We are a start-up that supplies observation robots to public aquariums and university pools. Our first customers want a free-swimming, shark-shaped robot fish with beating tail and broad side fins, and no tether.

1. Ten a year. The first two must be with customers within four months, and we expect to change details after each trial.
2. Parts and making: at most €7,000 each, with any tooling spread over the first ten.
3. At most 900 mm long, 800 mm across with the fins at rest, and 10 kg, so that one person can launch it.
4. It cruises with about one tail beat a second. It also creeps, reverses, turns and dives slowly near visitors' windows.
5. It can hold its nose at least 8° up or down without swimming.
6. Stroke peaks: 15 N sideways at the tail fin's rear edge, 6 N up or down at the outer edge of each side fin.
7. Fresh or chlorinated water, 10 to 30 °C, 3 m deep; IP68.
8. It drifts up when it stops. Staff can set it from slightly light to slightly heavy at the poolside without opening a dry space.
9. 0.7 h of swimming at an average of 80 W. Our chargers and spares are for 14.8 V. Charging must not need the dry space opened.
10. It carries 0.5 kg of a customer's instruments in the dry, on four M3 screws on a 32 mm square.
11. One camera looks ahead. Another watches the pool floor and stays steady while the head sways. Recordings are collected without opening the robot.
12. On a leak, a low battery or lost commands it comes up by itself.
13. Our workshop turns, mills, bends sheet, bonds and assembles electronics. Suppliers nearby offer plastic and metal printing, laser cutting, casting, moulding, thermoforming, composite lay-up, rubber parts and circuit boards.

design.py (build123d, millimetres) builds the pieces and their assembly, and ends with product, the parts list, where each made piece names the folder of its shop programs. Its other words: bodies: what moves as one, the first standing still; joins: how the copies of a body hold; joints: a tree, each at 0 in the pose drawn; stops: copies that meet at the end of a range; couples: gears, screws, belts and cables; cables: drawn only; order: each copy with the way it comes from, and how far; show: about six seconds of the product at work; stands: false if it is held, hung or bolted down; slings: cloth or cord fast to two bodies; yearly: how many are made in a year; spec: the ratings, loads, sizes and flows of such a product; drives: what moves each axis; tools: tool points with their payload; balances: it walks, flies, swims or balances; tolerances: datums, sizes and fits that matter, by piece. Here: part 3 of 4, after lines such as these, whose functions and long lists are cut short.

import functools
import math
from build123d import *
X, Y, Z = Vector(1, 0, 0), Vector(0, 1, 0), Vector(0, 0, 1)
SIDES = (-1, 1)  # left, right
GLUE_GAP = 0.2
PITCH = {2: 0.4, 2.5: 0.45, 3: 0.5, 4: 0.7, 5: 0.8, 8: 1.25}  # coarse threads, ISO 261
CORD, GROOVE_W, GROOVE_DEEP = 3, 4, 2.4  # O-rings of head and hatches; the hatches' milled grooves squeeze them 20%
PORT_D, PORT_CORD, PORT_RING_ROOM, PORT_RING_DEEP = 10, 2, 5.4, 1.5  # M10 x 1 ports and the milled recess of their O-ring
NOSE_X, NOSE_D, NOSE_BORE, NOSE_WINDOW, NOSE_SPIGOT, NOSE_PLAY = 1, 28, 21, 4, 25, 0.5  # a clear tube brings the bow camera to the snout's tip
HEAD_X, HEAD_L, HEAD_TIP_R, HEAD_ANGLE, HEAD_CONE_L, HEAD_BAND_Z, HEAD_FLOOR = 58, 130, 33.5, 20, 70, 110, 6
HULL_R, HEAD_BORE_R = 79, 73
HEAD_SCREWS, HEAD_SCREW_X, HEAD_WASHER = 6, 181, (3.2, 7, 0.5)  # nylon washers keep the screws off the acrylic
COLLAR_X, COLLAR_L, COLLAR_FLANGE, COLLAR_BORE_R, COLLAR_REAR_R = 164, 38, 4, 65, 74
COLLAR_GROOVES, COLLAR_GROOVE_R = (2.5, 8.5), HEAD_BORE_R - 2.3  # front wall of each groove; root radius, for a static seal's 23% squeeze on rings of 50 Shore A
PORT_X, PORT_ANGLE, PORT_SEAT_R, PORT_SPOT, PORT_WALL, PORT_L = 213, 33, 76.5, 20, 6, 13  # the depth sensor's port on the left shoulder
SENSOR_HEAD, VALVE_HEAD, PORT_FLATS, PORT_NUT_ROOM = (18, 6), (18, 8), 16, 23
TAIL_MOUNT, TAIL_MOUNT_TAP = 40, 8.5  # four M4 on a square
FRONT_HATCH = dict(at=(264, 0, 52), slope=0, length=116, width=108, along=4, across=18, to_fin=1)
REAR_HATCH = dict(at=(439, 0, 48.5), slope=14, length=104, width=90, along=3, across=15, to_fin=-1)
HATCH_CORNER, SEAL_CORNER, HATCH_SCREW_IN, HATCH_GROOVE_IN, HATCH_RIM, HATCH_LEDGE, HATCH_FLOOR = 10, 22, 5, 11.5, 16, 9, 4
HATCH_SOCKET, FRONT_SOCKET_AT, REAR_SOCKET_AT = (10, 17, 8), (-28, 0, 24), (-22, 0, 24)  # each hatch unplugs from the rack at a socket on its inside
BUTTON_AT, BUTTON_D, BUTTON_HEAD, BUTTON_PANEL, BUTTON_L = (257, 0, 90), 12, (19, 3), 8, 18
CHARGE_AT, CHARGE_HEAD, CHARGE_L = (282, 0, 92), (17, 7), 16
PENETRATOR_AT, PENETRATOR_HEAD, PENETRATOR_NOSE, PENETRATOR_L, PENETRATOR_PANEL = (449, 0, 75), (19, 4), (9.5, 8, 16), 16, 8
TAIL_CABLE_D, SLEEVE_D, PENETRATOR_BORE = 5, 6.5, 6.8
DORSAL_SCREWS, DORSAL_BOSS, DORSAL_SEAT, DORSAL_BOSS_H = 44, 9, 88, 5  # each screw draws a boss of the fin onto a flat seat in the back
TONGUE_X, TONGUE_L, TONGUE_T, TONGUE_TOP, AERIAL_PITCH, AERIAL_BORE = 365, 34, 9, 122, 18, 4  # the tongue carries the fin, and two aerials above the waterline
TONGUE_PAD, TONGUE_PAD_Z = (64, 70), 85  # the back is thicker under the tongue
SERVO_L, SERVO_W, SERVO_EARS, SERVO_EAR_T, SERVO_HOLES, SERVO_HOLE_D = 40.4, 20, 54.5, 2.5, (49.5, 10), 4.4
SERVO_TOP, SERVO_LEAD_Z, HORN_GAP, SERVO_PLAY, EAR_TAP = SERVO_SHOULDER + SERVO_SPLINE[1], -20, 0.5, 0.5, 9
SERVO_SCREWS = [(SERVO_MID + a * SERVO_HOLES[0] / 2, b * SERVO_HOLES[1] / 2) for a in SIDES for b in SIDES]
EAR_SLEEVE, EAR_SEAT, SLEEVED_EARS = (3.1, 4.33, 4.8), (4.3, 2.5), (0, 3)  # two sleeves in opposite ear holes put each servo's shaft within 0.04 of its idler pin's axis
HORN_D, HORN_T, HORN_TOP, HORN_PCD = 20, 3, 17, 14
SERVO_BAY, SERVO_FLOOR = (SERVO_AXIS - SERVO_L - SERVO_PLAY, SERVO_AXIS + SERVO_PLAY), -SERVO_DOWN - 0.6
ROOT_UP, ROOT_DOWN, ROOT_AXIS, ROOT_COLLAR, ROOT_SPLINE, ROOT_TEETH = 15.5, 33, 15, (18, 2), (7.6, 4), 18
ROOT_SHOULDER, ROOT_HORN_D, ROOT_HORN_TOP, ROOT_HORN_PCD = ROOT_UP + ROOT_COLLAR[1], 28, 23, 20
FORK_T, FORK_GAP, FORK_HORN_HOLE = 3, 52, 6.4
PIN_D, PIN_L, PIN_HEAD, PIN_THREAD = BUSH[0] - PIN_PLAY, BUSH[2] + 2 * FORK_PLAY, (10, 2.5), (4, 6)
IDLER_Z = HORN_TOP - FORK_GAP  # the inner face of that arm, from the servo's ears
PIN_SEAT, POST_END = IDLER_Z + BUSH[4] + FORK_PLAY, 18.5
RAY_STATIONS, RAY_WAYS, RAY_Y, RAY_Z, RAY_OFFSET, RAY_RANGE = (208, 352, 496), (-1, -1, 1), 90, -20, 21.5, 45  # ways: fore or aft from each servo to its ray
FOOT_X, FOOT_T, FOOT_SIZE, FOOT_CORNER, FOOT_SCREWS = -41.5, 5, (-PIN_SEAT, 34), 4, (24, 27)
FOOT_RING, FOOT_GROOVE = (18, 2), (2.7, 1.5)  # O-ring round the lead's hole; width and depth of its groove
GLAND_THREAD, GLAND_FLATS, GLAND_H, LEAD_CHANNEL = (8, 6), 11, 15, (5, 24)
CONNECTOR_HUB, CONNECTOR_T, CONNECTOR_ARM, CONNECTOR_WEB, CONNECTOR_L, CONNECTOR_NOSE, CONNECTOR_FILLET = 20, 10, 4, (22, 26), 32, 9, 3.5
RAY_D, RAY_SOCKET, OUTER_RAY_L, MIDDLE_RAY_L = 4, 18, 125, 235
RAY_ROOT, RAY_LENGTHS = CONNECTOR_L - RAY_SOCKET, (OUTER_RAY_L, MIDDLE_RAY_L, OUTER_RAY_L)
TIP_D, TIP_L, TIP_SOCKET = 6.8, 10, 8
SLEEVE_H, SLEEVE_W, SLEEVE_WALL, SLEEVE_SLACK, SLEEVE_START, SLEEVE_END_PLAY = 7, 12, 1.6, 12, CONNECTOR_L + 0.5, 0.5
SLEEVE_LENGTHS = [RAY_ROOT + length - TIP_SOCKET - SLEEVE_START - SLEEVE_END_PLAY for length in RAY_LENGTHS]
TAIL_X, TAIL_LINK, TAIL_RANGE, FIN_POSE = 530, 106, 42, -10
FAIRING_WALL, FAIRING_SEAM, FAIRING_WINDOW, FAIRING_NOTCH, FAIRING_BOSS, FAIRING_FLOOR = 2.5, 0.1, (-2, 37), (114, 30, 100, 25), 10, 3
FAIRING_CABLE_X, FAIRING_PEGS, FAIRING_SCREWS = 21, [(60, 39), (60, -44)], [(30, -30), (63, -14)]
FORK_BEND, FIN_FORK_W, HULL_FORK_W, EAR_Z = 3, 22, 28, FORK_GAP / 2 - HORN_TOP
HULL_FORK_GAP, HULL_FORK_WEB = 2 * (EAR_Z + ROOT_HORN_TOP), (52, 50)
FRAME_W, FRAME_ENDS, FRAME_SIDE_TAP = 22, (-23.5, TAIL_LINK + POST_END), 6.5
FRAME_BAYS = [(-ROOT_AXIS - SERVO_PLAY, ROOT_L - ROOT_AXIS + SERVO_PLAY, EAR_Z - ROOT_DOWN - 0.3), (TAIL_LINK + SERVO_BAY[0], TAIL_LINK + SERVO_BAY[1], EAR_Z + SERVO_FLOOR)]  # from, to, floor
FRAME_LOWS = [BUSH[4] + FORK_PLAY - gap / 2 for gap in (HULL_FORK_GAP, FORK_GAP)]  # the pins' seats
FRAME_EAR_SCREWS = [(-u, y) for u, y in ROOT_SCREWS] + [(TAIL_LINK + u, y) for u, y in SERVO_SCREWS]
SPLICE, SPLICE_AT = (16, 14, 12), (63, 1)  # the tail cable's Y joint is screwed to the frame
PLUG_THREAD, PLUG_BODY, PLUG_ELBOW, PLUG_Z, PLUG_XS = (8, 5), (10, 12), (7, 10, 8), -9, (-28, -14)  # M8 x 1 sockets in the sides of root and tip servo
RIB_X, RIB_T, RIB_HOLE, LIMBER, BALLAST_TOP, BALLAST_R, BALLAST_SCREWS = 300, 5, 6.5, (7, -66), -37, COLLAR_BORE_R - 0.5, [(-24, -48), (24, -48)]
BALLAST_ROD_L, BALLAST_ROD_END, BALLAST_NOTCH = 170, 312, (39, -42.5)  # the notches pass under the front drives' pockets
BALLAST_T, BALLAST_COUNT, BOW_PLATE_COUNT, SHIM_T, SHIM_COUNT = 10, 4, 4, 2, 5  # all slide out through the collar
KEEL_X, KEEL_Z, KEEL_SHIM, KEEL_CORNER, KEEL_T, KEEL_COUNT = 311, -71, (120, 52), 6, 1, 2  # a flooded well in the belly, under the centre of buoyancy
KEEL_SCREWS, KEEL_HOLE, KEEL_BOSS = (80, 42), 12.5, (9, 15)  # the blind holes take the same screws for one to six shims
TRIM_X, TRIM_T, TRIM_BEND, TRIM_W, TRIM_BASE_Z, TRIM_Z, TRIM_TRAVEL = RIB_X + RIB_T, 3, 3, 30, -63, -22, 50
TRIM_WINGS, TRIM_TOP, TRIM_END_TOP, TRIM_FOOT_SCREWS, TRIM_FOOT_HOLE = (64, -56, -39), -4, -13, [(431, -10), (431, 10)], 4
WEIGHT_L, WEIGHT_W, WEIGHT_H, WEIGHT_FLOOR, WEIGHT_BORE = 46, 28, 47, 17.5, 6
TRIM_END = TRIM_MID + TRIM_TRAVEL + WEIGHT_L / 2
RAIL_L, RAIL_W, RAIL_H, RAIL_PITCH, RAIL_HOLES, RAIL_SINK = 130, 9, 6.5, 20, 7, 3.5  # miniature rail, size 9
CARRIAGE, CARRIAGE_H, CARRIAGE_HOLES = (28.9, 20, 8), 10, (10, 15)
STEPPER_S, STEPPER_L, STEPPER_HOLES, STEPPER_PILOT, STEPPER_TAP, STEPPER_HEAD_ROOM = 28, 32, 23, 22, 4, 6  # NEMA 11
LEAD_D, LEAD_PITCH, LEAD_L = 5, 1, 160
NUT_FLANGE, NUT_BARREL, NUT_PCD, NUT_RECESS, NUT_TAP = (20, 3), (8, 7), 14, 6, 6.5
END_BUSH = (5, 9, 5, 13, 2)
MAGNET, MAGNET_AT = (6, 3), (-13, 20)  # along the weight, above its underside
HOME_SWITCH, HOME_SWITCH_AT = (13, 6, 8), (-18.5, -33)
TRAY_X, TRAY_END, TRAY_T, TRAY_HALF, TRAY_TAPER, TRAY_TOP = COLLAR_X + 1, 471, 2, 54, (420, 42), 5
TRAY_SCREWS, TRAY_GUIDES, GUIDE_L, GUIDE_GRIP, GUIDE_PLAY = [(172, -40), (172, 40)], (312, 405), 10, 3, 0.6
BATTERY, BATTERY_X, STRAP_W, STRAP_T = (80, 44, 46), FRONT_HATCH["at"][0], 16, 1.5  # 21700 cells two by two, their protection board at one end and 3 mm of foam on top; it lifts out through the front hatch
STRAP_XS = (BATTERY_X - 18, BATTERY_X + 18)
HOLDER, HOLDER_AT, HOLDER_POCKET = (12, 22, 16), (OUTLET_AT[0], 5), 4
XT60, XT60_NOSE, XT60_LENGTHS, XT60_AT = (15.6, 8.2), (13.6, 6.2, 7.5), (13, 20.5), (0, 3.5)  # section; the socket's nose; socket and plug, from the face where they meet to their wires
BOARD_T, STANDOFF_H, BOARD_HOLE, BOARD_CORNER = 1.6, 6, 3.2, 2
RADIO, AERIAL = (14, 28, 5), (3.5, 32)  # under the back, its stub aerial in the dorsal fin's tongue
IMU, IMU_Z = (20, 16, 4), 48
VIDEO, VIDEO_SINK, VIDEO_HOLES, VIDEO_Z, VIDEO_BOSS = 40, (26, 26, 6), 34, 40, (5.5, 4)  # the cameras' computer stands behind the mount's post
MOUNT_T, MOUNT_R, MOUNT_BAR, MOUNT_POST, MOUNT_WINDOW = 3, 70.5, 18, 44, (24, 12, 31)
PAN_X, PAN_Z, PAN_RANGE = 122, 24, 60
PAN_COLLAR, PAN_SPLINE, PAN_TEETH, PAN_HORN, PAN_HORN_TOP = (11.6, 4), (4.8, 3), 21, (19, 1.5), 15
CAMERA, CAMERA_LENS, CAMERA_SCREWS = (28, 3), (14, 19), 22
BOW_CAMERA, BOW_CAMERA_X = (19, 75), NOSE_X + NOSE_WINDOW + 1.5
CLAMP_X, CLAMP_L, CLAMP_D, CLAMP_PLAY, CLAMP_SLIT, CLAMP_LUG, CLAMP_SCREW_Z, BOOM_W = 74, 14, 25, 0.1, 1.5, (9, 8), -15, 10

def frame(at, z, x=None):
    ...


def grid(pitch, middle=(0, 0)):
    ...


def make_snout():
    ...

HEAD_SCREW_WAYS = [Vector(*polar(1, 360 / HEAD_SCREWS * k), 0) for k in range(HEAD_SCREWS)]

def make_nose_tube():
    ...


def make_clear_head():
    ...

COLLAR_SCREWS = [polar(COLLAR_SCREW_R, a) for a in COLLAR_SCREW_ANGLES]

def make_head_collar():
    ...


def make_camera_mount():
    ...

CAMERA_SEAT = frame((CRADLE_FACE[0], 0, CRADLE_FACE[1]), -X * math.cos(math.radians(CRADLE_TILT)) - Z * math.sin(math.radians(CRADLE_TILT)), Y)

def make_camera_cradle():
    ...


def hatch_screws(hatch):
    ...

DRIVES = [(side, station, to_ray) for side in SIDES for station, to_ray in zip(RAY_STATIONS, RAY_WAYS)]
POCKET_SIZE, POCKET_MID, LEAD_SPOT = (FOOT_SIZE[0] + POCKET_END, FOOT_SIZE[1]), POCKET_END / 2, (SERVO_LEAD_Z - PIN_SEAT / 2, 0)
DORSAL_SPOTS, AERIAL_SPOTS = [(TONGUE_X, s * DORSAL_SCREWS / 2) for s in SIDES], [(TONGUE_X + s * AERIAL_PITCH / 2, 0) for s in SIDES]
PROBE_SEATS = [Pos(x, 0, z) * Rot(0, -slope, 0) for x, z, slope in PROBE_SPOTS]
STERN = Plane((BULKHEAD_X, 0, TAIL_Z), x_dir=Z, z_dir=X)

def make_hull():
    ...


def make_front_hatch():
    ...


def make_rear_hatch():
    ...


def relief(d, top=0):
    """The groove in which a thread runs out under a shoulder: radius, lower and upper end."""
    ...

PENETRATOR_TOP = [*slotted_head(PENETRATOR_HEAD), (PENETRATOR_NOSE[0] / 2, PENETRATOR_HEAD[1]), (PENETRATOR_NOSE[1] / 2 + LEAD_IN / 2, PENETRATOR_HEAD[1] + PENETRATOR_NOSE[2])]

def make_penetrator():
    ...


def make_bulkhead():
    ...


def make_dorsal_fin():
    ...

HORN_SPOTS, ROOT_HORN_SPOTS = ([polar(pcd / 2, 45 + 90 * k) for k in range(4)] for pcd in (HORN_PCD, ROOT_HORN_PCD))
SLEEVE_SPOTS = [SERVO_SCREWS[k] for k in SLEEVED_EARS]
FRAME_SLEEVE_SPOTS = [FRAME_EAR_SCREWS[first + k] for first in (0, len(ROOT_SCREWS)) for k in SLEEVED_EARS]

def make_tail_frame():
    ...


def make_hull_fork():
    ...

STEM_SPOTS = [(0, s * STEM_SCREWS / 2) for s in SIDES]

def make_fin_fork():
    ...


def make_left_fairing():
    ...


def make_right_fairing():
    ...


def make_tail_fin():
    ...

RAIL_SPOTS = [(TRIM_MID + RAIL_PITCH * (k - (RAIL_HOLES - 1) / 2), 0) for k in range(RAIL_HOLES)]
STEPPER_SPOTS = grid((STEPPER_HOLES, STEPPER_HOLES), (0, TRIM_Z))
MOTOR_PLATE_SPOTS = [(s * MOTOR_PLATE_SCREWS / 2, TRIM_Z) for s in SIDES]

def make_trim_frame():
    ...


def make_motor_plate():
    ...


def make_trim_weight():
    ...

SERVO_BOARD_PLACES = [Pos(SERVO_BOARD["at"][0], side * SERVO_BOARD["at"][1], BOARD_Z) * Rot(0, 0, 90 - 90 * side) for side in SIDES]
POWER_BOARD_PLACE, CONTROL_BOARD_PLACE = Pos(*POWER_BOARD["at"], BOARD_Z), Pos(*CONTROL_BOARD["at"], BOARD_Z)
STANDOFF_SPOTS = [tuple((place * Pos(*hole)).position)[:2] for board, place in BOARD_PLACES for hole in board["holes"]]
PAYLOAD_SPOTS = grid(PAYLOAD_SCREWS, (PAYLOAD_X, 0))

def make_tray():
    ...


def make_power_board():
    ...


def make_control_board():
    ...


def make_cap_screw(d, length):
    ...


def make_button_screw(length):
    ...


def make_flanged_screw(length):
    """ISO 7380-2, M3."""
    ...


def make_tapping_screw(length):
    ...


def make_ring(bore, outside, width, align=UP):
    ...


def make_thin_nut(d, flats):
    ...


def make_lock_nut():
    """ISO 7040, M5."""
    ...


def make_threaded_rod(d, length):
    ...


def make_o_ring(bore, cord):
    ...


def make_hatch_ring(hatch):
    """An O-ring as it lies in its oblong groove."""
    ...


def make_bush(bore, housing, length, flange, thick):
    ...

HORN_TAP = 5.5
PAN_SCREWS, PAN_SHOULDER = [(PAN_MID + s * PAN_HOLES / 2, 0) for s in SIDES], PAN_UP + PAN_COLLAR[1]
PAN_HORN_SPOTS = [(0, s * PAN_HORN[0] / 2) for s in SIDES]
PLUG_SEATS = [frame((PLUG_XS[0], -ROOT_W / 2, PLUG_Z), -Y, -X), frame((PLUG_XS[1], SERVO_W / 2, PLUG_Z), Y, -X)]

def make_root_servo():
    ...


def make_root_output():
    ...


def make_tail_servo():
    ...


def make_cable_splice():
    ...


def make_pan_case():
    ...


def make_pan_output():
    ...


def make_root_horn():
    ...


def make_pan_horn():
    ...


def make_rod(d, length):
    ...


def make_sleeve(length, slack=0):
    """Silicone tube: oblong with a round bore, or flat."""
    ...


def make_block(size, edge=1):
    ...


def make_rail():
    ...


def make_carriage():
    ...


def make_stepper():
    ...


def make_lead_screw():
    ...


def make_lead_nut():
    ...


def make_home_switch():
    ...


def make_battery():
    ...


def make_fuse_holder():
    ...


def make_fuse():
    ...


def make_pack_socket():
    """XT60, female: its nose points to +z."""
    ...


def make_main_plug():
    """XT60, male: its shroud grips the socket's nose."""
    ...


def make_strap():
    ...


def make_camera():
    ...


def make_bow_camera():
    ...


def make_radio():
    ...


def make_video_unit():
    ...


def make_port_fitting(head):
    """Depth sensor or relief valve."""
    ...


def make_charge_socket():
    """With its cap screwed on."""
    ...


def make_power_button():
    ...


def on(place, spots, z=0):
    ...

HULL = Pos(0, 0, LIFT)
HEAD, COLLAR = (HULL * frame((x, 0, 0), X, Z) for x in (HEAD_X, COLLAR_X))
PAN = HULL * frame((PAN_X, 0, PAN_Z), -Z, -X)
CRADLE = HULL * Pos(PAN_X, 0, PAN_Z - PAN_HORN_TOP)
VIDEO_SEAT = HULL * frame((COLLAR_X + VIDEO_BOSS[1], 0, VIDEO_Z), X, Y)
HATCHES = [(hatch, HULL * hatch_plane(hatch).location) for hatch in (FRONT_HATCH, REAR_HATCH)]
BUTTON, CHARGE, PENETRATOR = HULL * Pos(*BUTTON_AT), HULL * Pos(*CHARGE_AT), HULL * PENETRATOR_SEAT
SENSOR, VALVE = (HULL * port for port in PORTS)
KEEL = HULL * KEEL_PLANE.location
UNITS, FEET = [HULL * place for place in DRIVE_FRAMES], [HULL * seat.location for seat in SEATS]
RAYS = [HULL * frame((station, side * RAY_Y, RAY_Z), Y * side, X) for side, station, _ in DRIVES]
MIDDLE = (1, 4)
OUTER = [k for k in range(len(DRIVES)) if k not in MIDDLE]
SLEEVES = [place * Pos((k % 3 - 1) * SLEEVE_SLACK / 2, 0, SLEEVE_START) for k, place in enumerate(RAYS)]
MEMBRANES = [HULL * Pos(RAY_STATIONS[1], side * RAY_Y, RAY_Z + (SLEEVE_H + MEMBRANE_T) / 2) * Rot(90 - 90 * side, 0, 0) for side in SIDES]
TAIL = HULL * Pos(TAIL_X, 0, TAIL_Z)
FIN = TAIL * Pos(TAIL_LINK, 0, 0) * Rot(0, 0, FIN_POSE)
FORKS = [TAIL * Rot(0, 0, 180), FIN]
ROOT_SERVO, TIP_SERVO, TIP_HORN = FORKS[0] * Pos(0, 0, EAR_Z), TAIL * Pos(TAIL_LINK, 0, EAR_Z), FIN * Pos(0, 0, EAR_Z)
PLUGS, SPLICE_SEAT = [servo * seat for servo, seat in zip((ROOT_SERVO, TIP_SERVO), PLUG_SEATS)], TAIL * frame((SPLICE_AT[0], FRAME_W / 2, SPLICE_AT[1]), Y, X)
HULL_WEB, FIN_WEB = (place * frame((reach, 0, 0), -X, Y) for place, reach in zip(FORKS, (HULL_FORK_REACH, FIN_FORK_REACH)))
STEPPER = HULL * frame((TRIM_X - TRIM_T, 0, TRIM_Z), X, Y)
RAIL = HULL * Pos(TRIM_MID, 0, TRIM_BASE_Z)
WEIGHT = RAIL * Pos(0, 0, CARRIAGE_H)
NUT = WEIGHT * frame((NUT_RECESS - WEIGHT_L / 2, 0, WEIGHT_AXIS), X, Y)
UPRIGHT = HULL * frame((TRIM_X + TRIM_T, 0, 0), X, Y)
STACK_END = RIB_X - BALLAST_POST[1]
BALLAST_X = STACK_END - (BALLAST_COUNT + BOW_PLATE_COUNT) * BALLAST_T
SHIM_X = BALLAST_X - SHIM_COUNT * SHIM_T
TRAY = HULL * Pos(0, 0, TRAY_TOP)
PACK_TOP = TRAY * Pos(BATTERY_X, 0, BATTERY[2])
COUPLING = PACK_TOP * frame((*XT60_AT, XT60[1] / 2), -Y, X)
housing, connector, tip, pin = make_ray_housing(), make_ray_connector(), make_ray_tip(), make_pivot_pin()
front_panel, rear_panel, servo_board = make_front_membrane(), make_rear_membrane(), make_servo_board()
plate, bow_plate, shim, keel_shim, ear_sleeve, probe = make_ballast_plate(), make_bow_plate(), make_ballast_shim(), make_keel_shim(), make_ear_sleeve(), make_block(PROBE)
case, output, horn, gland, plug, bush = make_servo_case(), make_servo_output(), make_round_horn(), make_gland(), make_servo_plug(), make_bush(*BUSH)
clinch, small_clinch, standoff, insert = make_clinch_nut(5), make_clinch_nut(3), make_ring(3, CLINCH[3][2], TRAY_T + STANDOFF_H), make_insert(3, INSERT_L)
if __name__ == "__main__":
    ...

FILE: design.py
    head_ring, foot_ring, port_ring, washer = make_o_ring(COLLAR_GROOVE_R + HEAD_BORE_R - CORD, CORD), make_o_ring(*FOOT_RING), make_o_ring(PORT_D, PORT_CORD), make_ring(*HEAD_WASHER)
    outer_rod, middle_rod, outer_sleeve, middle_sleeve = make_rod(RAY_D, OUTER_RAY_L), make_rod(RAY_D, MIDDLE_RAY_L), make_sleeve(SLEEVE_LENGTHS[0], SLEEVE_SLACK), make_sleeve(SLEEVE_LENGTHS[1])
    strap, hatch_socket, port_nut, ballast_rod, lock_nut = make_strap(), make_block(HATCH_SOCKET), make_thin_nut(PORT_D, 16), make_threaded_rod(5, BALLAST_ROD_L), make_lock_nut()
    m25x6, m25x8, m3x6, m3x8, m3x10, m3x20, m4x8 = (make_cap_screw(*size) for size in ((2.5, 6), (2.5, 8), (3, 6), (3, 8), (3, 10), (3, 20), (4, 8)))
    button6, button8, button10, button12 = (make_button_screw(length) for length in (6, 8, 10, 12))
    tapping, long_tapping, flanged6, flanged8, flanged10 = make_tapping_screw(6.5), make_tapping_screw(9.5), *(make_flanged_screw(length) for length in (6, 8, 10))
    ring_drop, head_seats = Pos(0, 0, -PORT_RING_DEEP / 2), [HEAD * frame(way * HULL_R + Z * (HEAD_SCREW_X - HEAD_X), way) for way in HEAD_SCREW_WAYS]

    assembly = Compound(children=[
        HULL * make_hull(),  # Hull-1
        COLLAR * make_head_collar(),  # Head collar-1
        HULL * STERN.location * make_bulkhead(),  # Bulkhead-1
        HULL * make_front_hatch(),  # Front hatch-1
        HULL * make_rear_hatch(),  # Rear hatch-1
        HATCHES[0][1] * Pos(0, 0, GROOVE_DEEP / 2) * make_hatch_ring(FRONT_HATCH),  # Front hatch ring-1
        HATCHES[1][1] * Pos(0, 0, GROOVE_DEEP / 2) * make_hatch_ring(REAR_HATCH),  # Rear hatch ring-1
        *[p * insert for hatch, place in HATCHES for p in on(place, hatch_screws(hatch))],  # Hatch insert
        *[p * m3x8 for hatch, place in HATCHES for p in on(place, hatch_screws(hatch), HATCH_FLOOR)],  # Hatch screw
        BUTTON * make_power_button(),  # Power button-1
        BUTTON * ring_drop * make_o_ring(BUTTON_D, PORT_CORD),  # Button ring-1
        BUTTON * Pos(0, 0, -BUTTON_PANEL - BUTTON_D / 2) * make_thin_nut(BUTTON_D, 18),  # Button nut-1
        CHARGE * make_charge_socket(),  # Charge socket-1
        *[place * Pos(*at) * Pos(0, 0, -HATCH_SOCKET[2]) * hatch_socket for (_, place), at in zip(HATCHES, (FRONT_SOCKET_AT, REAR_SOCKET_AT))],  # Hatch socket
        SENSOR * make_port_fitting(SENSOR_HEAD),  # Depth sensor-1
        VALVE * make_port_fitting(VALVE_HEAD),  # Relief valve-1
        PENETRATOR * make_penetrator(),  # Penetrator-1
        PENETRATOR * Pos(0, 0, -PENETRATOR_L) * make_ring(TAIL_CABLE_D, PENETRATOR_BORE - GLUE_GAP, PENETRATOR_L + PENETRATOR_TOP[-1][1]),  # Potting-1
        *[place * ring_drop * port_ring for place in (CHARGE, PENETRATOR, SENSOR, VALVE)],  # Port ring
        *[place * Pos(0, 0, -wall - PORT_D / 2) * port_nut for place, wall in ((CHARGE, BUTTON_PANEL), (PENETRATOR, PENETRATOR_PANEL), (SENSOR, PORT_WALL), (VALVE, PORT_WALL))],  # Port nut
        HULL * make_dorsal_fin(),  # Dorsal fin-1
        *[p * insert for p in on(HULL, DORSAL_SPOTS, DORSAL_SEAT)],  # Dorsal insert
        *[p * button10 for p in on(HULL, DORSAL_SPOTS, DORSAL_SEAT + DORSAL_BOSS_H)],  # Dorsal screw
        *[p * insert for p in on(KEEL, grid(KEEL_SCREWS))],  # Keel insert
        *[KEEL * Pos(0, 0, k * KEEL_T) * keel_shim for k in range(KEEL_COUNT)],  # Keel shim
        *[p * button12 for p in on(KEEL, grid(KEEL_SCREWS), KEEL_COUNT * KEEL_T)],  # Keel screw

        HULL * make_snout(),  # Snout-1
        HEAD * make_clear_head(),  # Clear head-1
        *[COLLAR * Pos(0, 0, z + GROOVE_W / 2) * head_ring for z in COLLAR_GROOVES],  # Head ring
        *[place * washer for place in head_seats],  # Head washer
        *[place * Pos(0, 0, HEAD_WASHER[2]) * button10 for place in head_seats],  # Head screw

        HULL * frame((NOSE_X, 0, 0), X) * make_nose_tube(),  # Nose tube-1
        HULL * make_camera_mount(),  # Camera mount-1
        HULL * frame((BOW_CAMERA_X, 0, 0), X) * make_bow_camera(),  # Bow camera-1
        HULL * frame((CLAMP_X, -CLAMP_LUG[0] / 2, CLAMP_SCREW_Z), -Y) * long_tapping,  # Clamp screw-1
        *[COLLAR * frame((*spot, -MOUNT_T), -Z) * m25x8 for spot in COLLAR_SCREWS],  # Mount screw
        HULL * frame((COLLAR_X - MOUNT_T, 0, IMU_Z), -X, Y) * make_block(IMU),  # Inertial unit-1
        VIDEO_SEAT * make_video_unit(),  # Video unit-1
        *[p * tapping for p in on(VIDEO_SEAT, grid((VIDEO_HOLES, VIDEO_HOLES)), BOARD_T)],  # Video screw
        PAN * make_pan_case(),  # Pan servo-1
        PAN * make_pan_output(),  # Pan output-1
        PAN * make_pan_horn(),  # Pan horn-1
        PAN * Pos(0, 0, PAN_HORN_TOP) * make_cap_screw(2, 5),  # Pan horn screw-1
        *[p * Rot(180, 0, 0) * long_tapping for p in on(PAN, PAN_SCREWS)],  # Pan ear screw
        CRADLE * make_camera_cradle(),  # Camera cradle-1
        *[p * tapping for p in on(CRADLE, PAN_HORN_SPOTS, PAN_HORN[1])],  # Cradle screw
        CRADLE * CAMERA_SEAT * make_camera(),  # Camera-1
        *[CRADLE * CAMERA_SEAT * Pos(s * CAMERA_SCREWS / 2, 0, CAMERA[1]) * long_tapping for s in SIDES],  # Camera screw

        *[unit * housing for unit in UNITS],  # Ray housing
        *[place * Pos(*LEAD_SPOT, FOOT_GROOVE[1] / 2) * foot_ring for place in FEET],  # Flange ring
        *[p * insert for place in FEET for p in on(place, grid(FOOT_SCREWS))],  # Flange insert
        *[p * m3x10 for place in FEET for p in on(place, grid(FOOT_SCREWS), FOOT_T)],  # Flange screw
        *[place * frame((*LEAD_SPOT, 0), -Z) * gland for place in FEET],  # Lead gland
        *[p * ear_sleeve for unit in UNITS for p in on(unit, SLEEVE_SPOTS, -EAR_SEAT[1])],  # Ear sleeve
        *[unit * case for unit in UNITS],  # Ray servo
        *[unit * output for unit in UNITS],  # Ray servo output
        *[p * flanged10 for unit in UNITS for p in on(unit, SERVO_SCREWS, SERVO_EAR_T)],  # Ear screw
        *[unit * horn for unit in UNITS],  # Ray horn
        *[unit * Pos(0, 0, HORN_TOP) * button6 for unit in UNITS],  # Ray horn screw
        *[unit * connector for unit in UNITS],  # Ray connector
        *[p * button8 for unit in UNITS for p in on(unit, HORN_SPOTS, HORN_TOP + CONNECTOR_ARM)],  # Connector screw
        *[unit * Pos(0, 0, IDLER_Z) * bush for unit in UNITS],  # Ray bush
        *[unit * frame((0, 0, PIN_SEAT - PIN_L), -Z) * pin for unit in UNITS],  # Ray pin
        *[RAYS[k] * Pos(0, 0, RAY_ROOT) * outer_rod for k in OUTER],  # Outer ray
        *[RAYS[k] * Pos(0, 0, RAY_ROOT) * middle_rod for k in MIDDLE],  # Middle ray
        *[place * Pos(0, 0, RAY_ROOT + RAY_LENGTHS[k % 3] - TIP_SOCKET) * tip for k, place in enumerate(RAYS)],  # Ray tip
        *[SLEEVES[k] * outer_sleeve for k in OUTER],  # Outer sleeve
        *[SLEEVES[k] * middle_sleeve for k in MIDDLE],  # Middle sleeve
        *[place * front_panel for place in MEMBRANES],  # Front membrane
        *[place * rear_panel for place in MEMBRANES],  # Rear membrane

        FORKS[0] * make_hull_fork(),  # Hull fork-1
        *[p * m4x8 for p in on(HULL_WEB, grid((TAIL_MOUNT, TAIL_MOUNT)), FORK_T)],  # Fork screw
        TAIL * make_tail_frame(),  # Tail frame-1
        *[p * ear_sleeve for p in on(TAIL, FRAME_SLEEVE_SPOTS, EAR_Z - EAR_SEAT[1])],  # Ear sleeve
        ROOT_SERVO * make_root_servo(),  # Root servo-1
        ROOT_SERVO * make_root_output(),  # Root servo output-1
        ROOT_SERVO * make_root_horn(),  # Root horn-1
        TIP_SERVO * make_tail_servo(),  # Tail servo-1
        TIP_HORN * output,  # Tail servo output-1
        TIP_HORN * horn,  # Tail horn-1
        *[p * flanged10 for p in on(TAIL, FRAME_EAR_SCREWS, EAR_Z + SERVO_EAR_T)],  # Tail ear screw
        *[place * Pos(0, 0, top) * button6 for place, top in ((ROOT_SERVO, ROOT_HORN_TOP), (TIP_HORN, HORN_TOP))],  # Horn centre screw
        *[p * button6 for p in on(ROOT_SERVO, ROOT_HORN_SPOTS, ROOT_HORN_TOP + FORK_T) + on(TIP_HORN, HORN_SPOTS, HORN_TOP + FORK_T)],  # Horn screw
        *[place * Pos(0, 0, -gap / 2) * bush for place, gap in zip(FORKS, (HULL_FORK_GAP, FORK_GAP))],  # Idler bush
        *[TAIL * frame((x, 0, low - PIN_L), -Z) * pin for x, low in zip((0, TAIL_LINK), FRAME_LOWS)],  # Pivot pin
        SPLICE_SEAT * make_cable_splice(),  # Cable splice-1
        SPLICE_SEAT * Pos(0, 0, SPLICE[2]) * make_cap_screw(3, 16),  # Splice screw-1
        *[place * plug for place in PLUGS],  # Servo plug
        TAIL * make_left_fairing(),  # Left fairing-1
        TAIL * make_right_fairing(),  # Right fairing-1
        *[TAIL * frame((x, side * (FRAME_W / 2 + FAIRING_FLOOR), z), Y * side) * m3x8 for side in SIDES for x, z in FAIRING_SCREWS],  # Fairing screw
        FIN * make_fin_fork(),  # Fin fork-1
        FIN * make_tail_fin(),  # Tail fin-1
        *[p * insert for p in on(FIN_WEB, STEM_SPOTS)],  # Fin insert
        *[p * button8 for p in on(FIN_WEB, STEM_SPOTS, FORK_T)],  # Fin screw

        *[HULL * frame((STACK_END - (k + 1) * BALLAST_T, 0, 0), X, Y) * plate for k in range(BALLAST_COUNT)],  # Ballast plate
        *[HULL * frame((STACK_END - (BALLAST_COUNT + k + 1) * BALLAST_T, 0, 0), X, Y) * bow_plate for k in range(BOW_PLATE_COUNT)],  # Bow plate
        *[HULL * frame((BALLAST_X - (k + 1) * SHIM_T, 0, 0), X, Y) * shim for k in range(SHIM_COUNT)],  # Ballast shim
        *[HULL * frame((BALLAST_ROD_END, *spot), X) * ballast_rod for spot in BALLAST_SCREWS],  # Ballast rod
        *[HULL * frame((SHIM_X, *spot), -X) * lock_nut for spot in BALLAST_SCREWS],  # Ballast nut
        HULL * make_trim_frame(),  # Trim frame-1
        *[p * clinch for p in on(UPRIGHT, BALLAST_SCREWS)],  # Clinch nut
        *[p * insert for p in on(HULL, TRIM_FOOT_SCREWS, TRIM_BASE_Z - TRIM_T)],  # Foot insert
        *[p * flanged8 for p in on(HULL, TRIM_FOOT_SCREWS, TRIM_BASE_Z)],  # Foot screw
        RAIL * make_rail(),  # Rail-1
        *[p * m3x6 for p in on(HULL, RAIL_SPOTS, TRIM_BASE_Z + RAIL_H - RAIL_SINK)],  # Rail screw
        RAIL * make_carriage(),  # Carriage-1
        WEIGHT * make_trim_weight(),  # Trim weight-1
        *[p * m3x20 for p in on(WEIGHT, grid(CARRIAGE_HOLES), WEIGHT_FLOOR)],  # Weight screw
        WEIGHT * frame((MAGNET_AT[0], -WEIGHT_W / 2, MAGNET_AT[1]), Y) * make_rod(*MAGNET),  # Home magnet-1
        NUT * make_lead_nut(),  # Lead nut-1
        *[NUT * frame((0, s * NUT_PCD / 2, -NUT_FLANGE[1]), -Z) * m25x8 for s in SIDES],  # Nut screw
        STEPPER * make_stepper(),  # Stepper-1
        STEPPER * make_lead_screw(),  # Lead screw-1
        STEPPER * make_motor_plate(),  # Motor plate-1
        *[HULL * frame((TRIM_X, *spot), X) * m25x6 for spot in STEPPER_SPOTS],  # Stepper screw
        *[HULL * frame((TRIM_X - TRIM_T, *spot), -X) * flanged6 for spot in MOTOR_PLATE_SPOTS],  # Motor plate screw
        HULL * frame((TRIM_END + TRIM_T, 0, TRIM_Z), X) * make_bush(*END_BUSH),  # End bush-1
        UPRIGHT * Pos(*HOME_SWITCH_AT) * make_home_switch(),  # Home switch-1
        UPRIGHT * Pos(*HOME_SWITCH_AT, HOME_SWITCH[0]) * make_cap_screw(2.5, 16),  # Switch screw-1
        *[HULL * seat * probe for seat in PROBE_SEATS],  # Leak probe

        TRAY * Pos(0, 0, -TRAY_T) * make_tray(),  # Tray-1
        *[p * insert for p in on(TRAY, TRAY_SCREWS, -TRAY_T)],  # Tray insert
        *[p * m3x6 for p in on(TRAY, TRAY_SCREWS)],  # Tray screw
        TRAY * Pos(BATTERY_X, 0, 0) * make_battery(),  # Battery-1
        *[TRAY * Pos(x, 0, 0) * strap for x in STRAP_XS],  # Battery strap
        PACK_TOP * Pos(*HOLDER_AT) * make_fuse_holder(),  # Fuse holder-1
        PACK_TOP * Pos(*HOLDER_AT, HOLDER[2] - HOLDER_POCKET) * make_fuse(),  # Fuse-1
        COUPLING * make_pack_socket(),  # Pack socket-1
        COUPLING * make_main_plug(),  # Main plug-1
        *[TRAY * frame((*spot, -TRAY_T), -Z) * small_clinch for spot in PAYLOAD_SPOTS],  # Tray nut
        *[p * standoff for p in on(TRAY, STANDOFF_SPOTS, -TRAY_T)],  # Standoff
        HULL * SERVO_BOARD_PLACES[0] * servo_board,  # Root servo board-1
        HULL * SERVO_BOARD_PLACES[1] * servo_board,  # Servo board-1
        HULL * POWER_BOARD_PLACE * make_power_board(),  # Power board-1
        HULL * CONTROL_BOARD_PLACE * make_control_board(),  # Control board-1
        *[p * button6 for p in on(TRAY, STANDOFF_SPOTS, STANDOFF_H + BOARD_T)],  # Board screw
        HULL * Pos(*AERIAL_SPOTS[0], TONGUE_PAD_Z - RADIO[2]) * make_radio(),  # Radio-1
        HULL * Pos(*AERIAL_SPOTS[1], TONGUE_PAD_Z) * make_rod(AERIAL_BORE - GLUE_GAP, AERIAL[1]),  # Video aerial-1
    ])


# ---------------------------------------------------------------- product

def point(place, *at):
    return [round(v, 3) for v in (place * Pos(*at or (0, 0, 0))).position]


def way(place, axis=Z):
    return [round(v, 4) for v in (place * Pos(axis)).position - place.position]


def copies(name, count, group=0):
    """The names of that many copies; with group, those of a later lot of the same size."""
    return [f"{name}-{group * count + k + 1}" for k in range(count)]


def put(names, come=None, travel=30):
    names = [names] if isinstance(names, str) else names
    return {"put": names, "from": list(come), "travel": travel} if come else {"put": names}


def laid(names, how):
    return {"put": [names] if isinstance(names, str) else names, "in_place": how}


def made(name, material, finish, **more):
    return {name: {"folder": name.lower().replace(" ", "_"), "material": material, "finish": finish, **more}}


def bought(names, what, material=None, finish="stainless steel", grams=None, **more):
    entry = {"bought": what, "finish": finish, **({"material": material, "grams": grams} if material else {}), **more}
    return {name: entry for name in names.split(", ")}


def thread(d, start, end, male=False, pitch=None):
    return {"male": male, "d": d, "pitch": pitch or PITCH[d], "from": list(start), "to": list(end)}


def stem_thread(d, length):
    return [thread(d, (0, 0, -PORT_RING_DEEP - 1), (0, 0, -length), True, 1)]


ALU, SHEET_ALU, STAINLESS = "aluminium 6061-T6", "aluminium 5052-H32", "stainless steel 316"
BLACK_ALU, HULL_PAINT, FIN_PAINT = "#17181a anodised aluminium", "#0b0b0d gloss paint", "#101214 paint"
HARD_ALU, SILICONE = "#3d3826 hard anodised aluminium", "clear yellow silicone"
RAY_SERVO = "submersible servo standard, IP68, aluminium case, steel gears, 14.8 V, 5.4 N m stall, 3.1 A, stall cut-out, with 0.5 m lead"
TAIL_SERVO = "submersible servo standard, IP68, aluminium case, steel gears, 14.8 V, 5.4 N m stall, 3.1 A, stall cut-out, with sealed M8 socket"
ROOT_SERVO_NAME = "submersible servo large, IP68, aluminium case, steel gears, 14.8 V, 9 N m stall, 5.5 A, stall cut-out, with sealed M8 socket"
PAN_SERVO = "hobby servo micro 13 g, metal gears, 5 V, 0.18 N m"
TRIM_MOTOR = "lead screw stepper motor NEMA 11 x 32, 0.67 A, Tr5 x 1, 160 long, with flanged nut"
RAIL_SET = "profile rail and carriage miniature 9, standard, 130 long, 1.86 kN"
OUTPUT_THREAD, ROOT_OUTPUT_THREAD = ([thread(3, (0, 0, top), (0, 0, top - HORN_TAP))] for top in (SERVO_TOP, ROOT_SHOULDER + ROOT_SPLINE[1]))
HORN_THREADS, ROOT_HORN_THREADS = ([thread(3, (*spot, top), (*spot, top - HORN_T)) for spot in spots] for spots, top in ((HORN_SPOTS, HORN_TOP), (ROOT_HORN_SPOTS, ROOT_HORN_TOP)))
SOCKET_THREADS = [[thread(PLUG_THREAD[0], point(seat), point(seat, 0, 0, -PLUG_THREAD[1] - 1), pitch=1)] for seat in PLUG_SEATS]
PIN_THREADS = [thread(PIN_THREAD[0], (0, 0, relief(PIN_THREAD[0], -PIN_L)[1]), (0, 0, -PIN_L - PIN_THREAD[1]), True)]

PIECES = {
    **made("Hull", "PA12", HULL_PAINT), **made("Front hatch", "PA12", "#c4101e paint"), **made("Rear hatch", "PA12", "#e4e414 paint"),
    **made("Snout", "PA12", FIN_PAINT), **made("Dorsal fin", "PA12", FIN_PAINT), **made("Tail fin", "PA12", FIN_PAINT),
    **made("Left fairing", "PA12", FIN_PAINT), **made("Right fairing", "PA12", FIN_PAINT),
    **made("Camera mount", "PA12", "white plastic"), **made("Camera cradle", "PA12", "white plastic"),
    **made("Ray tip", "PA12", "black plastic"), **made("Front membrane", "silicone", SILICONE), **made("Rear membrane", "silicone", SILICONE),
    **made("Clear head", "acrylic", "clear"), **made("Nose tube", "acrylic", "clear"), **made("Head collar", ALU, "aluminium"), **made("Bulkhead", ALU, BLACK_ALU),
    **made("Penetrator", ALU, "#a82430 anodised aluminium"), **made("Ray connector", ALU, HARD_ALU),
    **made("Ray housing", ALU, BLACK_ALU, threads=[thread(PIN_THREAD[0], (0, 0, PIN_SEAT), (0, 0, SERVO_FLOOR))]),
    **made("Hull fork", SHEET_ALU, BLACK_ALU), **made("Fin fork", SHEET_ALU, BLACK_ALU),
    **made("Tail frame", ALU, BLACK_ALU, threads=[thread(PIN_THREAD[0], (x, 0, low), (x, 0, bay[2])) for x, low, bay in zip((0, TAIL_LINK), FRAME_LOWS, FRAME_BAYS)]),
    **made("Pivot pin", STAINLESS, "stainless steel", threads=PIN_THREADS), **made("Ray pin", STAINLESS, "stainless steel", threads=PIN_THREADS, folder="pivot_pin"),
    **made("Ballast plate", "mild steel S235", "zinc steel"), **made("Bow plate", "mild steel S235", "zinc steel"), **made("Ballast shim", "mild steel S235", "zinc steel"),
    **made("Keel shim", STAINLESS, "stainless steel"), **made("Ear sleeve", STAINLESS, "stainless steel"), **made("Root servo board", "FR4", "green"),
    **made("Trim frame", SHEET_ALU, "aluminium"), **made("Motor plate", SHEET_ALU, "aluminium"), **made("Trim weight", "brass C360", "brass"),
    **made("Tray", SHEET_ALU, "aluminium"), **made("Servo board", "FR4", "green"), **made("Power board", "FR4", "green"), **made("Control board", "FR4", "green"),

    **bought("Hatch insert, Dorsal insert, Flange insert, Fin insert, Foot insert, Tray insert, Keel insert", "INSERT M3x5", finish="brass"),
    **bought("Clinch nut", "CLINCH M5"), **bought("Tray nut", "CLINCH M3"), **bought("Standoff", "STANDOFF M3x8"),
    **bought("Pan horn screw", "ISO4762 M2x5"), **bought("Mount screw, Nut screw", "ISO4762 M2.5x8"),
    **bought("Switch screw", "ISO4762 M2.5x16"), **bought("Stepper screw", "ISO4762 M2.5x6"),
    **bought("Rail screw, Tray screw", "ISO4762 M3x6"), **bought("Hatch screw, Fairing screw", "ISO4762 M3x8"), **bought("Flange screw", "ISO4762 M3x10"),
    **bought("Splice screw", "ISO4762 M3x16"), **bought("Weight screw", "ISO4762 M3x20"), **bought("Fork screw", "ISO4762 M4x8"),
    **bought("Ballast rod", f"ROD M5x{BALLAST_ROD_L}"), **bought("Ballast nut", "ISO7040 M5"), **bought("Head washer", "NYLON M3", finish="white plastic"),
    **bought("Horn screw, Horn centre screw, Ray horn screw, Board screw", "ISO7380 M3x6"), **bought("Fin screw, Connector screw", "ISO7380 M3x8"),
    **bought("Head screw, Dorsal screw", "ISO7380 M3x10"), **bought("Keel screw", "ISO7380 M3x12"),
    **bought("Ear screw, Tail ear screw", "flanged button head socket screw M3 x 10, A4", STAINLESS, grams=0.8, threads=[thread(3, (0, 0, 0), (0, 0, -10), True)]),
    **bought("Foot screw", "flanged button head socket screw M3 x 8, A4", STAINLESS, grams=0.7, threads=[thread(3, (0, 0, 0), (0, 0, -8), True)]),
    **bought("Motor plate screw", "flanged button head socket screw M3 x 6, A4", STAINLESS, grams=0.6, threads=[thread(3, (0, 0, 0), (0, 0, -6), True)]),
    **bought("Cradle screw, Video screw", "TAPPING 2.2x6.5"), **bought("Pan ear screw, Camera screw, Clamp screw", "TAPPING 2.2x9.5"),
    **bought("Port nut", "ISO4035 M10x1"), **bought("Button nut", "ISO4035 M12x1"), **bought("Home magnet", "MAGNET 6x3"),
    **bought("Head ring", "O-ring 140 x 3, NBR, 50 Shore A", "rubber NBR", "black rubber", 3.8), **bought("Flange ring", "ORING 18x2", finish="black rubber"),
    **bought("Port ring", "ORING 10x2", finish="black rubber"), **bought("Button ring", "ORING 12x2", finish="black rubber"),
    **bought("Front hatch ring", "O-ring 102 x 3, FKM", "rubber FKM", "black rubber", 4.3), **bought("Rear hatch ring", "O-ring 83 x 3, FKM", "rubber FKM", "black rubber", 3.5),
    **bought("Lead gland", "cable gland M8, IP68, for 2.5 to 4 mm, with its O-ring", STAINLESS, grams=8, threads=[thread(GLAND_THREAD[0], (0, 0, 0), (0, 0, -GLAND_THREAD[1]), True)]),
    **bought("Ray servo", RAY_SERVO, "aluminium 6061", BLACK_ALU, 80), **bought("Ray servo output", RAY_SERVO, STAINLESS, grams=1.2, threads=OUTPUT_THREAD),
    **bought("Tail servo", TAIL_SERVO, "aluminium 6061", BLACK_ALU, 80, threads=SOCKET_THREADS[1]), **bought("Tail servo output", TAIL_SERVO, STAINLESS, grams=1.2, threads=OUTPUT_THREAD),
    **bought("Root servo", ROOT_SERVO_NAME, "aluminium 6061", BLACK_ALU, 200, threads=SOCKET_THREADS[0]), **bought("Root servo output", ROOT_SERVO_NAME, STAINLESS, grams=2.4, threads=ROOT_OUTPUT_THREAD),
    **bought("Ray horn, Tail horn", "round servo horn 20, 25 teeth, four M3 on 14", "aluminium 6061", BLACK_ALU, 2.6, threads=HORN_THREADS),
    **bought("Root horn", "round servo horn 28, 18 teeth, four M3 on 20", "aluminium 6061", BLACK_ALU, 5, threads=ROOT_HORN_THREADS),
    **bought("Servo plug", "moulded angle plug M8 x 1 with swivel nut, three poles, 6 A, IP68", "polyurethane", "black plastic", 4, threads=[thread(PLUG_THREAD[0], (0, 0, 0), (0, 0, -PLUG_THREAD[1]), True, 1)]),
    **bought("Pan servo", PAN_SERVO, "pa6, glass-filled", "dark grey plastic", 12.3), **bought("Pan horn", "double servo horn, 21 teeth", "pom", "white plastic", 0.4),
    **bought("Pan output", PAN_SERVO, "brass", "brass", 0.7, threads=[thread(2, (0, 0, PAN_SHOULDER + PAN_SPLINE[1]), (0, 0, PAN_SHOULDER + PAN_SPLINE[1] - HORN_TAP))]),
    **bought("Outer ray", "pultruded carbon rod 4 x 125", "carbon fibre", "#3c4030 plastic", 2.4), **bought("Middle ray", "pultruded carbon rod 4 x 235", "carbon fibre", "#3c4030 plastic", 4.6),
    **bought("Outer sleeve", "flat silicone tube 19 x 7, wall 1.6, cut to length", "silicone", SILICONE, 8.5),
    **bought("Middle sleeve", "silicone profile 12 x 7, bore 4, cut to length", "silicone", SILICONE, 17),
    **bought("Idler bush, Ray bush", "flanged plain bush 6 x 8 x 4, flange 12, acetal", "acetal (POM)", "dark grey plastic", 0.22),
    **bought("End bush", "flanged sintered bush 5 x 9 x 5, flange 13 x 2", "sintered bronze SINT-A50, oil-soaked", "bronze", 2.36),
    **bought("Stepper", TRIM_MOTOR, "steel", "black steel", 105, threads=[thread(2.5, (*spot, 0), (*spot, -STEPPER_TAP)) for spot in grid((STEPPER_HOLES, STEPPER_HOLES))]),
    **bought("Lead screw", TRIM_MOTOR, "stainless steel 303", grams=26), **bought("Lead nut", TRIM_MOTOR, "brass", "brass", 9),
    **bought("Rail", RAIL_SET, "bearing steel", "ground steel", 49),
    **bought("Carriage", RAIL_SET, "bearing steel", "ground steel", 16, threads=[thread(3, (*spot, CARRIAGE_H), (*spot, CARRIAGE_H - 3)) for spot in grid(CARRIAGE_HOLES)]),
    **bought("Home switch", "Hall-effect proximity switch 5 V, open collector", "pbt", "black plastic", 1.5), **bought("Leak probe", "leak sensor probe, two gilded electrodes", "FR4", "yellow plastic", 1),
    **bought("Battery", "lithium-ion pack of four 21700 cells, 14.8 V 5 Ah 30 A, with protection and balancing board, thermistor and lead", "lithium-ion cells", "blue plastic", 310),
    **bought("Fuse holder", "in-line holder for a mini blade fuse, 30 A", "pvc", "black plastic", 6),
    **bought("Pack socket", "XT60 connector, female, 30 A", "pa6", "yellow plastic", 3.5), **bought("Main plug", "XT60 connector, male, 30 A", "pa6", "yellow plastic", 3.5),
    **bought("Fuse", "mini blade fuse 30 A", "pa6", "green plastic", 0.6),
    **bought("Battery strap", "hook-and-loop strap 16 x 250", "nylon webbing", "black fabric", 2.5, flexible=True),
    **bought("Radio", "radio modem 433 MHz, serial, 5 V 0.5 W, with stub aerial", "FR4", "steel", 9), **bought("Inertial unit", "nine-axis inertial module, I2C, 3.3 V", "FR4", "grey plastic", 3),
    **bought("Camera", "board camera 1080p, USB, 5 V 1 W", "FR4", "grey plastic", 14),
    **bought("Bow camera", "bullet camera 19 x 75, 1080p, USB, 5 V 1 W", "aluminium 6061", BLACK_ALU, 28),
    **bought("Video unit", "single-board computer 40 x 40 with heat sink, two USB ports, memory card and Wi-Fi, 5 V 2 W", "FR4", "grey plastic", 18),
    **bought("Video aerial", "stub aerial 2.4 GHz, with 0.4 m of coaxial lead and U.FL plug", "brass", "black plastic", 2),
    **bought("Depth sensor", "depth sensor 2 bar, I2C, 3.3 V, M10 x 1", "aluminium 6061", BLACK_ALU, 7, threads=stem_thread(PORT_D, PORT_L)),
    **bought("Relief valve", "pressure relief valve M10 x 1, opens at 0.3 bar, with vacuum test port, IP68", "aluminium 6061", BLACK_ALU, 7, threads=stem_thread(PORT_D, PORT_L)),
    **bought("Power button", "push-on push-off button M12, IP68, mechanical latch, gold contacts, 24 V 0.2 A", STAINLESS, grams=14, threads=stem_thread(BUTTON_D, BUTTON_L)),
    **bought("Charge socket", "sealed socket M10 x 1, two poles, 24 V 3 A, IP68, with screw cap", STAINLESS, grams=14, threads=stem_thread(PORT_D, CHARGE_L)),
    **bought("Hatch socket", "keyed latching socket, six poles, 3 mm pitch, 8 A", "pa6", "black plastic", 2),
    **bought("Potting", "marine epoxy potting compound", "epoxy resin", "black plastic", 0.7),
    **bought("Cable splice", "moulded Y joint of the tail cable, six cores to twice three, IP68", "polyurethane", "black plastic", 4),
}

RAY_NAMES = [f"{side} {place} ray" for side in ("left", "right") for place in ("front", "middle", "rear")]
KINDS = [("Middle", MIDDLE.index(k) + 1) if k in MIDDLE else ("Outer", OUTER.index(k) + 1) for k in range(len(DRIVES))]
RODS, RAY_SLEEVES = ([f"{kind} {piece}-{n}" for kind, n in KINDS] for piece in ("ray", "sleeve"))
PANELS = [(f"{name} membrane-{n + 1}", k, k + step) for n, k in enumerate(MIDDLE) for name, step in (("Front", -1), ("Rear", 1))]  # with their two rays
HATCH_SCREWS = [len(hatch_screws(hatch)) for hatch, _ in HATCHES]
TAIL_SLEEVES = copies("Ear sleeve", 2 * len(DRIVES) + len(FRAME_SLEEVE_SPOTS))[2 * len(DRIVES):]
DOWNWARD, UPWARD, FORWARD, AFT = (0, 0, -1), (0, 0, 1), (-1, 0, 0), (1, 0, 0)

BODIES = {"hull": ["Hull-1"],
          "tail": ["Tail frame-1", "Root servo-1", "Tail servo-1", *TAIL_SLEEVES, *copies("Tail ear screw", 8), *copies("Pivot pin", 2), "Cable splice-1", "Splice screw-1", *copies("Servo plug", 2),
                   "Left fairing-1", "Right fairing-1", *copies("Fairing screw", 4)],
          "tail fin": ["Tail fin-1", "Fin fork-1", *copies("Fin insert", 2), *copies("Fin screw", 2), "Tail horn-1", "Tail servo output-1", "Horn centre screw-2", *copies("Horn screw", 4, 1), "Idler bush-2"],
          "trim weight": ["Trim weight-1", "Carriage-1", *copies("Weight screw", 4), "Home magnet-1", "Lead nut-1", *copies("Nut screw", 2)],
          "lead screw": ["Lead screw-1"],
          "camera": ["Camera cradle-1", "Camera-1", "Pan output-1", "Pan horn-1", "Pan horn screw-1", *copies("Cradle screw", 2), *copies("Camera screw", 2)]}
JOINTS = [{"name": "tail root", "type": "hinge", "on": "hull", "moves": "tail", "at": point(TAIL), "axis": UPWARD, "range": [-TAIL_RANGE, TAIL_RANGE]},
          {"name": "tail tip", "type": "hinge", "on": "tail", "moves": "tail fin", "at": point(FIN), "axis": UPWARD, "range": [-TAIL_RANGE - FIN_POSE, TAIL_RANGE - FIN_POSE]},
          {"name": "trim", "type": "slide", "on": "hull", "moves": "trim weight", "at": point(WEIGHT), "axis": AFT, "range": [-TRIM_TRAVEL, TRIM_TRAVEL]},
          {"name": "trim screw", "type": "hinge", "on": "hull", "moves": "lead screw", "at": point(STEPPER), "axis": AFT},
          {"name": "camera pan", "type": "hinge", "on": "hull", "moves": "camera", "at": point(PAN), "axis": UPWARD, "range": [-PAN_RANGE, PAN_RANGE]}]
COUPLES = [{"follows": "trim screw", "drive": "trim", "ratio": -360 / LEAD_PITCH, "between": ["Lead screw-1", "Lead nut-1"], "unit": True}]
STANDARD_DRIVE = {"rated": 1.8, "peak": 5.4, "speed": 310}  # a third of stall is the running torque
MOTORS = [{"joint": "tail root", "by": ["Root servo-1", "Root servo output-1"], "rated": 3, "peak": 9, "speed": 310},
          {"joint": "tail tip", "by": ["Tail servo-1", "Tail servo output-1"], **STANDARD_DRIVE},
          {"joint": "trim", "by": ["Stepper-1", "Lead screw-1"], "rated": 40, "peak": 90, "speed": 10},
          {"joint": "camera pan", "by": ["Pan servo-1", "Pan output-1"], "rated": 0.06, "peak": 0.18, "speed": 600}]

# Collar, bulkhead, rays and hatch sockets are bonded with epoxy, the nose tube with acrylic cement, snout, video aerial, membranes and their sleeves with silicone.
# Radio, inertial unit, leak probes, fuse holder and pack socket sit on foam tape.
# Pivot pins, ballast rods and all screws into metal get medium threadlocker, but for those through the acrylic; these and the screws into inserts are tightened to 0.2 N m.
# The nuts of button and ports only seat their O-rings, at 1 N m. O-rings are greased.
JOINS = [*([name, "Hull-1", "glue"] for name in ("Head collar-1", "Bulkhead-1", *copies("Leak probe", 2), "Radio-1", "Video aerial-1")),
         *([name, "Hull-1", "press"] for name in copies("Hatch insert", sum(HATCH_SCREWS)) + copies("Flange insert", 24) + copies("Dorsal insert", 2) + copies("Foot insert", 2) + copies("Keel insert", 4)),
         *([name, "Tail frame-1", "press"] for name in TAIL_SLEEVES), *([name, "Battery-1", "glue"] for name in ("Fuse holder-1", "Pack socket-1")), ["Main plug-1", "Pack socket-1", "press"],
         *([name, "Tail fin-1", "press"] for name in copies("Fin insert", 2)), *([name, "Camera mount-1", "press"] for name in copies("Tray insert", 2)),
         *([name, "Trim frame-1", "press"] for name in (*copies("Clinch nut", 2), "End bush-1")), *([name, "Battery-1", "tie"] for name in copies("Battery strap", 2)),
         ["Idler bush-1", "Hull fork-1", "press"], ["Idler bush-2", "Fin fork-1", "press"], ["Snout-1", "Clear head-1", "glue"], ["Nose tube-1", "Clear head-1", "glue"],
         ["Inertial unit-1", "Camera mount-1", "glue"], ["Bow camera-1", "Camera mount-1", "clamp"], ["Home magnet-1", "Trim weight-1", "glue"], ["Fuse-1", "Fuse holder-1", "press"],
         ["Hatch socket-1", "Front hatch-1", "glue"], ["Hatch socket-2", "Rear hatch-1", "glue"], ["Potting-1", "Penetrator-1", "glue"],
         *([name, "Tray-1", "press"] for name in copies("Tray nut", 4) + copies("Standoff", len(STANDOFF_SPOTS))),
         *([RAY_SLEEVES[k], panel, "glue"] for panel, *rays in PANELS for k in rays)]
DRIVE_STEPS, FIN_STEPS = [], []
for k, (name, unit) in enumerate(zip(RAY_NAMES, UNITS)):
    one, four = (lambda piece: f"{piece}-{k + 1}"), (lambda piece: copies(piece, 4, k))
    along, outward = way(unit), way(unit, X)
    # A membrane panel hangs between two rays, and is counted to the middle one
    BODIES[name] = [*map(one, ("Ray connector", "Ray horn", "Ray horn screw", "Ray servo output", "Ray bush", "Ray tip")), *four("Connector screw"), RODS[k], RAY_SLEEVES[k],
                    *(panel for panel, ray, _ in PANELS if ray == k)]
    JOINTS.append({"name": name, "type": "hinge", "on": "hull", "moves": name, "at": point(unit), "axis": (DRIVES[k][0], 0, 0), "range": [-RAY_RANGE, RAY_RANGE]})
    MOTORS.append({"joint": name, "by": [one("Ray servo"), one("Ray servo output")], **STANDARD_DRIVE})
    JOINS += [[one("Ray bush"), one("Ray connector"), "press"], *([one(piece), RODS[k], "glue"] for piece in ("Ray connector", "Ray tip")),
              *([sleeve, one("Ray housing"), "press"] for sleeve in copies("Ear sleeve", 2, k))]
    DRIVE_STEPS += [
        {"group": name, "steps": [put(one("Ray connector")), put(one("Ray bush"), along, 10), put(RODS[k], outward)]},
        {"group": f"{name} drive", "steps": [
            put(one("Ray housing")), put(copies("Ear sleeve", 2, k), along, 10), put([one("Ray servo"), one("Ray servo output")], along), put(four("Ear screw"), along),
            put(one("Lead gland"), way(unit, -X)), put(one("Ray horn"), along), put(f"@{name}", outward, 40),
            put(one("Ray pin"), way(unit, -Z)), put([*four("Connector screw"), one("Ray horn screw")], along), laid(one("Flange ring"), "opened")]},  # the fork settles on its pin before it is screwed to the horn
        put(f"@{name} drive", outward, 60), put(four("Flange screw"), outward, 70)]
for n, side in enumerate(SIDES):  # each fin is bonded flat on the bench, and slides onto its three rays
    FIN_STEPS += [{"group": f"fin {n + 1}", "steps": [put(RAY_SLEEVES[3 * n + 1]), *(step for panel, _, k in PANELS[2 * n:2 * n + 2] for step in (put(panel, UPWARD, 10), put(RAY_SLEEVES[k], DOWNWARD, 10)))]},
                  put(f"@fin {n + 1}", (0, side, 0), MIDDLE_RAY_L), put(copies("Ray tip", 3, n), (0, side, 0), 15)]

COVERED = f"Rail screw-{RAIL_HOLES // 2 + 1}"
ORDER = [
    put("Hull-1"), put(copies("Hatch insert", HATCH_SCREWS[0]) + copies("Foot insert", 2) + copies("Dorsal insert", 2), UPWARD, 10),
    put(copies("Hatch insert", sum(HATCH_SCREWS))[HATCH_SCREWS[0]:], way(HATCHES[1][1]), 10),
    put(copies("Flange insert", 12), (0, -1, 0)), put(copies("Flange insert", 12, 1), (0, 1, 0)), put(copies("Keel insert", 4), DOWNWARD, 15),
    put("Head collar-1", FORWARD), put("Bulkhead-1", AFT), {"put": ["Leak probe-2"], "path": [[-12, 0, 6], [0, 0, 45], [-330, 0, 0]]}, {"put": ["Leak probe-1"], "path": [[0, 0, 50], [-100, 0, 0]]},
    {"put": ["Video aerial-1", "Radio-1"], "path": [[0, 0, -85], [-230, 0, 0]]},
    *(step for n, name, port in ((3, "Depth sensor-1", SENSOR), (4, "Relief valve-1", VALVE))
      for step in (put(f"Port ring-{n}", way(port)), put(name, way(port)), put(f"Port nut-{n}", way(port, -Z), 15))),
    {"group": "weight", "steps": [put("Trim weight-1"), put("Home magnet-1", (0, -1, 0)), put("Lead nut-1", FORWARD), put(copies("Nut screw", 2), FORWARD)]},
    {"group": "motor", "steps": [put(["Stepper-1", "Lead screw-1"]), put("Motor plate-1", AFT, LEAD_L), put(copies("Stepper screw", 4), AFT)]},
    {"group": "trim unit", "steps": [
        put("Trim frame-1"), put([*copies("Clinch nut", 2), "End bush-1"], AFT, 10), put(["Rail-1", "Carriage-1"], UPWARD, 70), put([name for name in copies("Rail screw", RAIL_HOLES) if name != COVERED], UPWARD),
        {**put(COVERED, UPWARD), "aside": {"Carriage-1": [2 * RAIL_PITCH, 0, 0]}},
        put("@weight", UPWARD, 60), put(copies("Weight screw", 4), UPWARD, 60), put("Home switch-1", AFT, 10), put("Switch screw-1", AFT, 20),
        put("@motor", FORWARD, LEAD_L + 10), put(copies("Motor plate screw", 2), FORWARD, 40)]},
    {"put": ["@trim unit"], "path": [[0, 0, 32], [-320, 0, 0]]}, put(copies("Foot screw", 2), UPWARD, 10),
    *DRIVE_STEPS,
    {"group": "cradle", "steps": [put("Camera cradle-1"), put("Pan horn-1", UPWARD), put(copies("Cradle screw", 2), UPWARD)]},
    {"group": "tray", "steps": [put("Tray-1"), put(copies("Tray nut", 4) + copies("Standoff", len(STANDOFF_SPOTS)), DOWNWARD)]},
    {"group": "rack", "steps": [
        put("Camera mount-1"), put(copies("Tray insert", 2), UPWARD, 10), put("Inertial unit-1", FORWARD, 10), put(["Pan servo-1", "Pan output-1"], UPWARD), put(copies("Pan ear screw", 2), UPWARD),
        put("Video unit-1", AFT, 10), put(copies("Video screw", 4), AFT, 10),
        put("@cradle", DOWNWARD), put("Pan horn screw-1", DOWNWARD), put("Camera-1", way(CRADLE * CAMERA_SEAT)), put(copies("Camera screw", 2), way(CRADLE * CAMERA_SEAT)),
        put("@tray", AFT, 30), put(copies("Tray screw", 2), UPWARD), put("Bow camera-1", FORWARD), put("Clamp screw-1", (0, -1, 0)),
        put(["Root servo board-1", "Servo board-1", "Power board-1", "Control board-1"], UPWARD), put(copies("Board screw", len(STANDOFF_SPOTS)), UPWARD)]},
    put("@rack", FORWARD, 320), put(copies("Mount screw", 3), FORWARD, 10),
    {"group": "pack", "steps": [put("Battery-1"), put(["Fuse holder-1", "Pack socket-1"], UPWARD), put("Fuse-1", UPWARD)]},
    put("@pack", UPWARD, 100), laid(copies("Battery strap", 2), "tied"), {"put": ["Main plug-1"], "path": [[0, -XT60_NOSE[2] - 2, 0], [0, 0, 50]]},
    put(copies("Ballast rod", 2), FORWARD, 180), *(put(name, FORWARD, 200) for name in copies("Ballast plate", BALLAST_COUNT) + copies("Bow plate", BOW_PLATE_COUNT) + copies("Ballast shim", SHIM_COUNT)),
    put(copies("Ballast nut", 2), FORWARD),
    {"group": "head", "steps": [put("Clear head-1"), put("Nose tube-1", FORWARD), put("Snout-1", FORWARD, 100)]},
    laid(copies("Head ring", 2), "opened"), put("@head", FORWARD, 190),
    *(put(f"{piece}-{k + 1}", way(HEAD, direction)) for k, direction in enumerate(HEAD_SCREW_WAYS) for piece in ("Head washer", "Head screw")),
    put("Hull fork-1", AFT), put(copies("Fork screw", 4), AFT), put("Idler bush-1", UPWARD, 10),
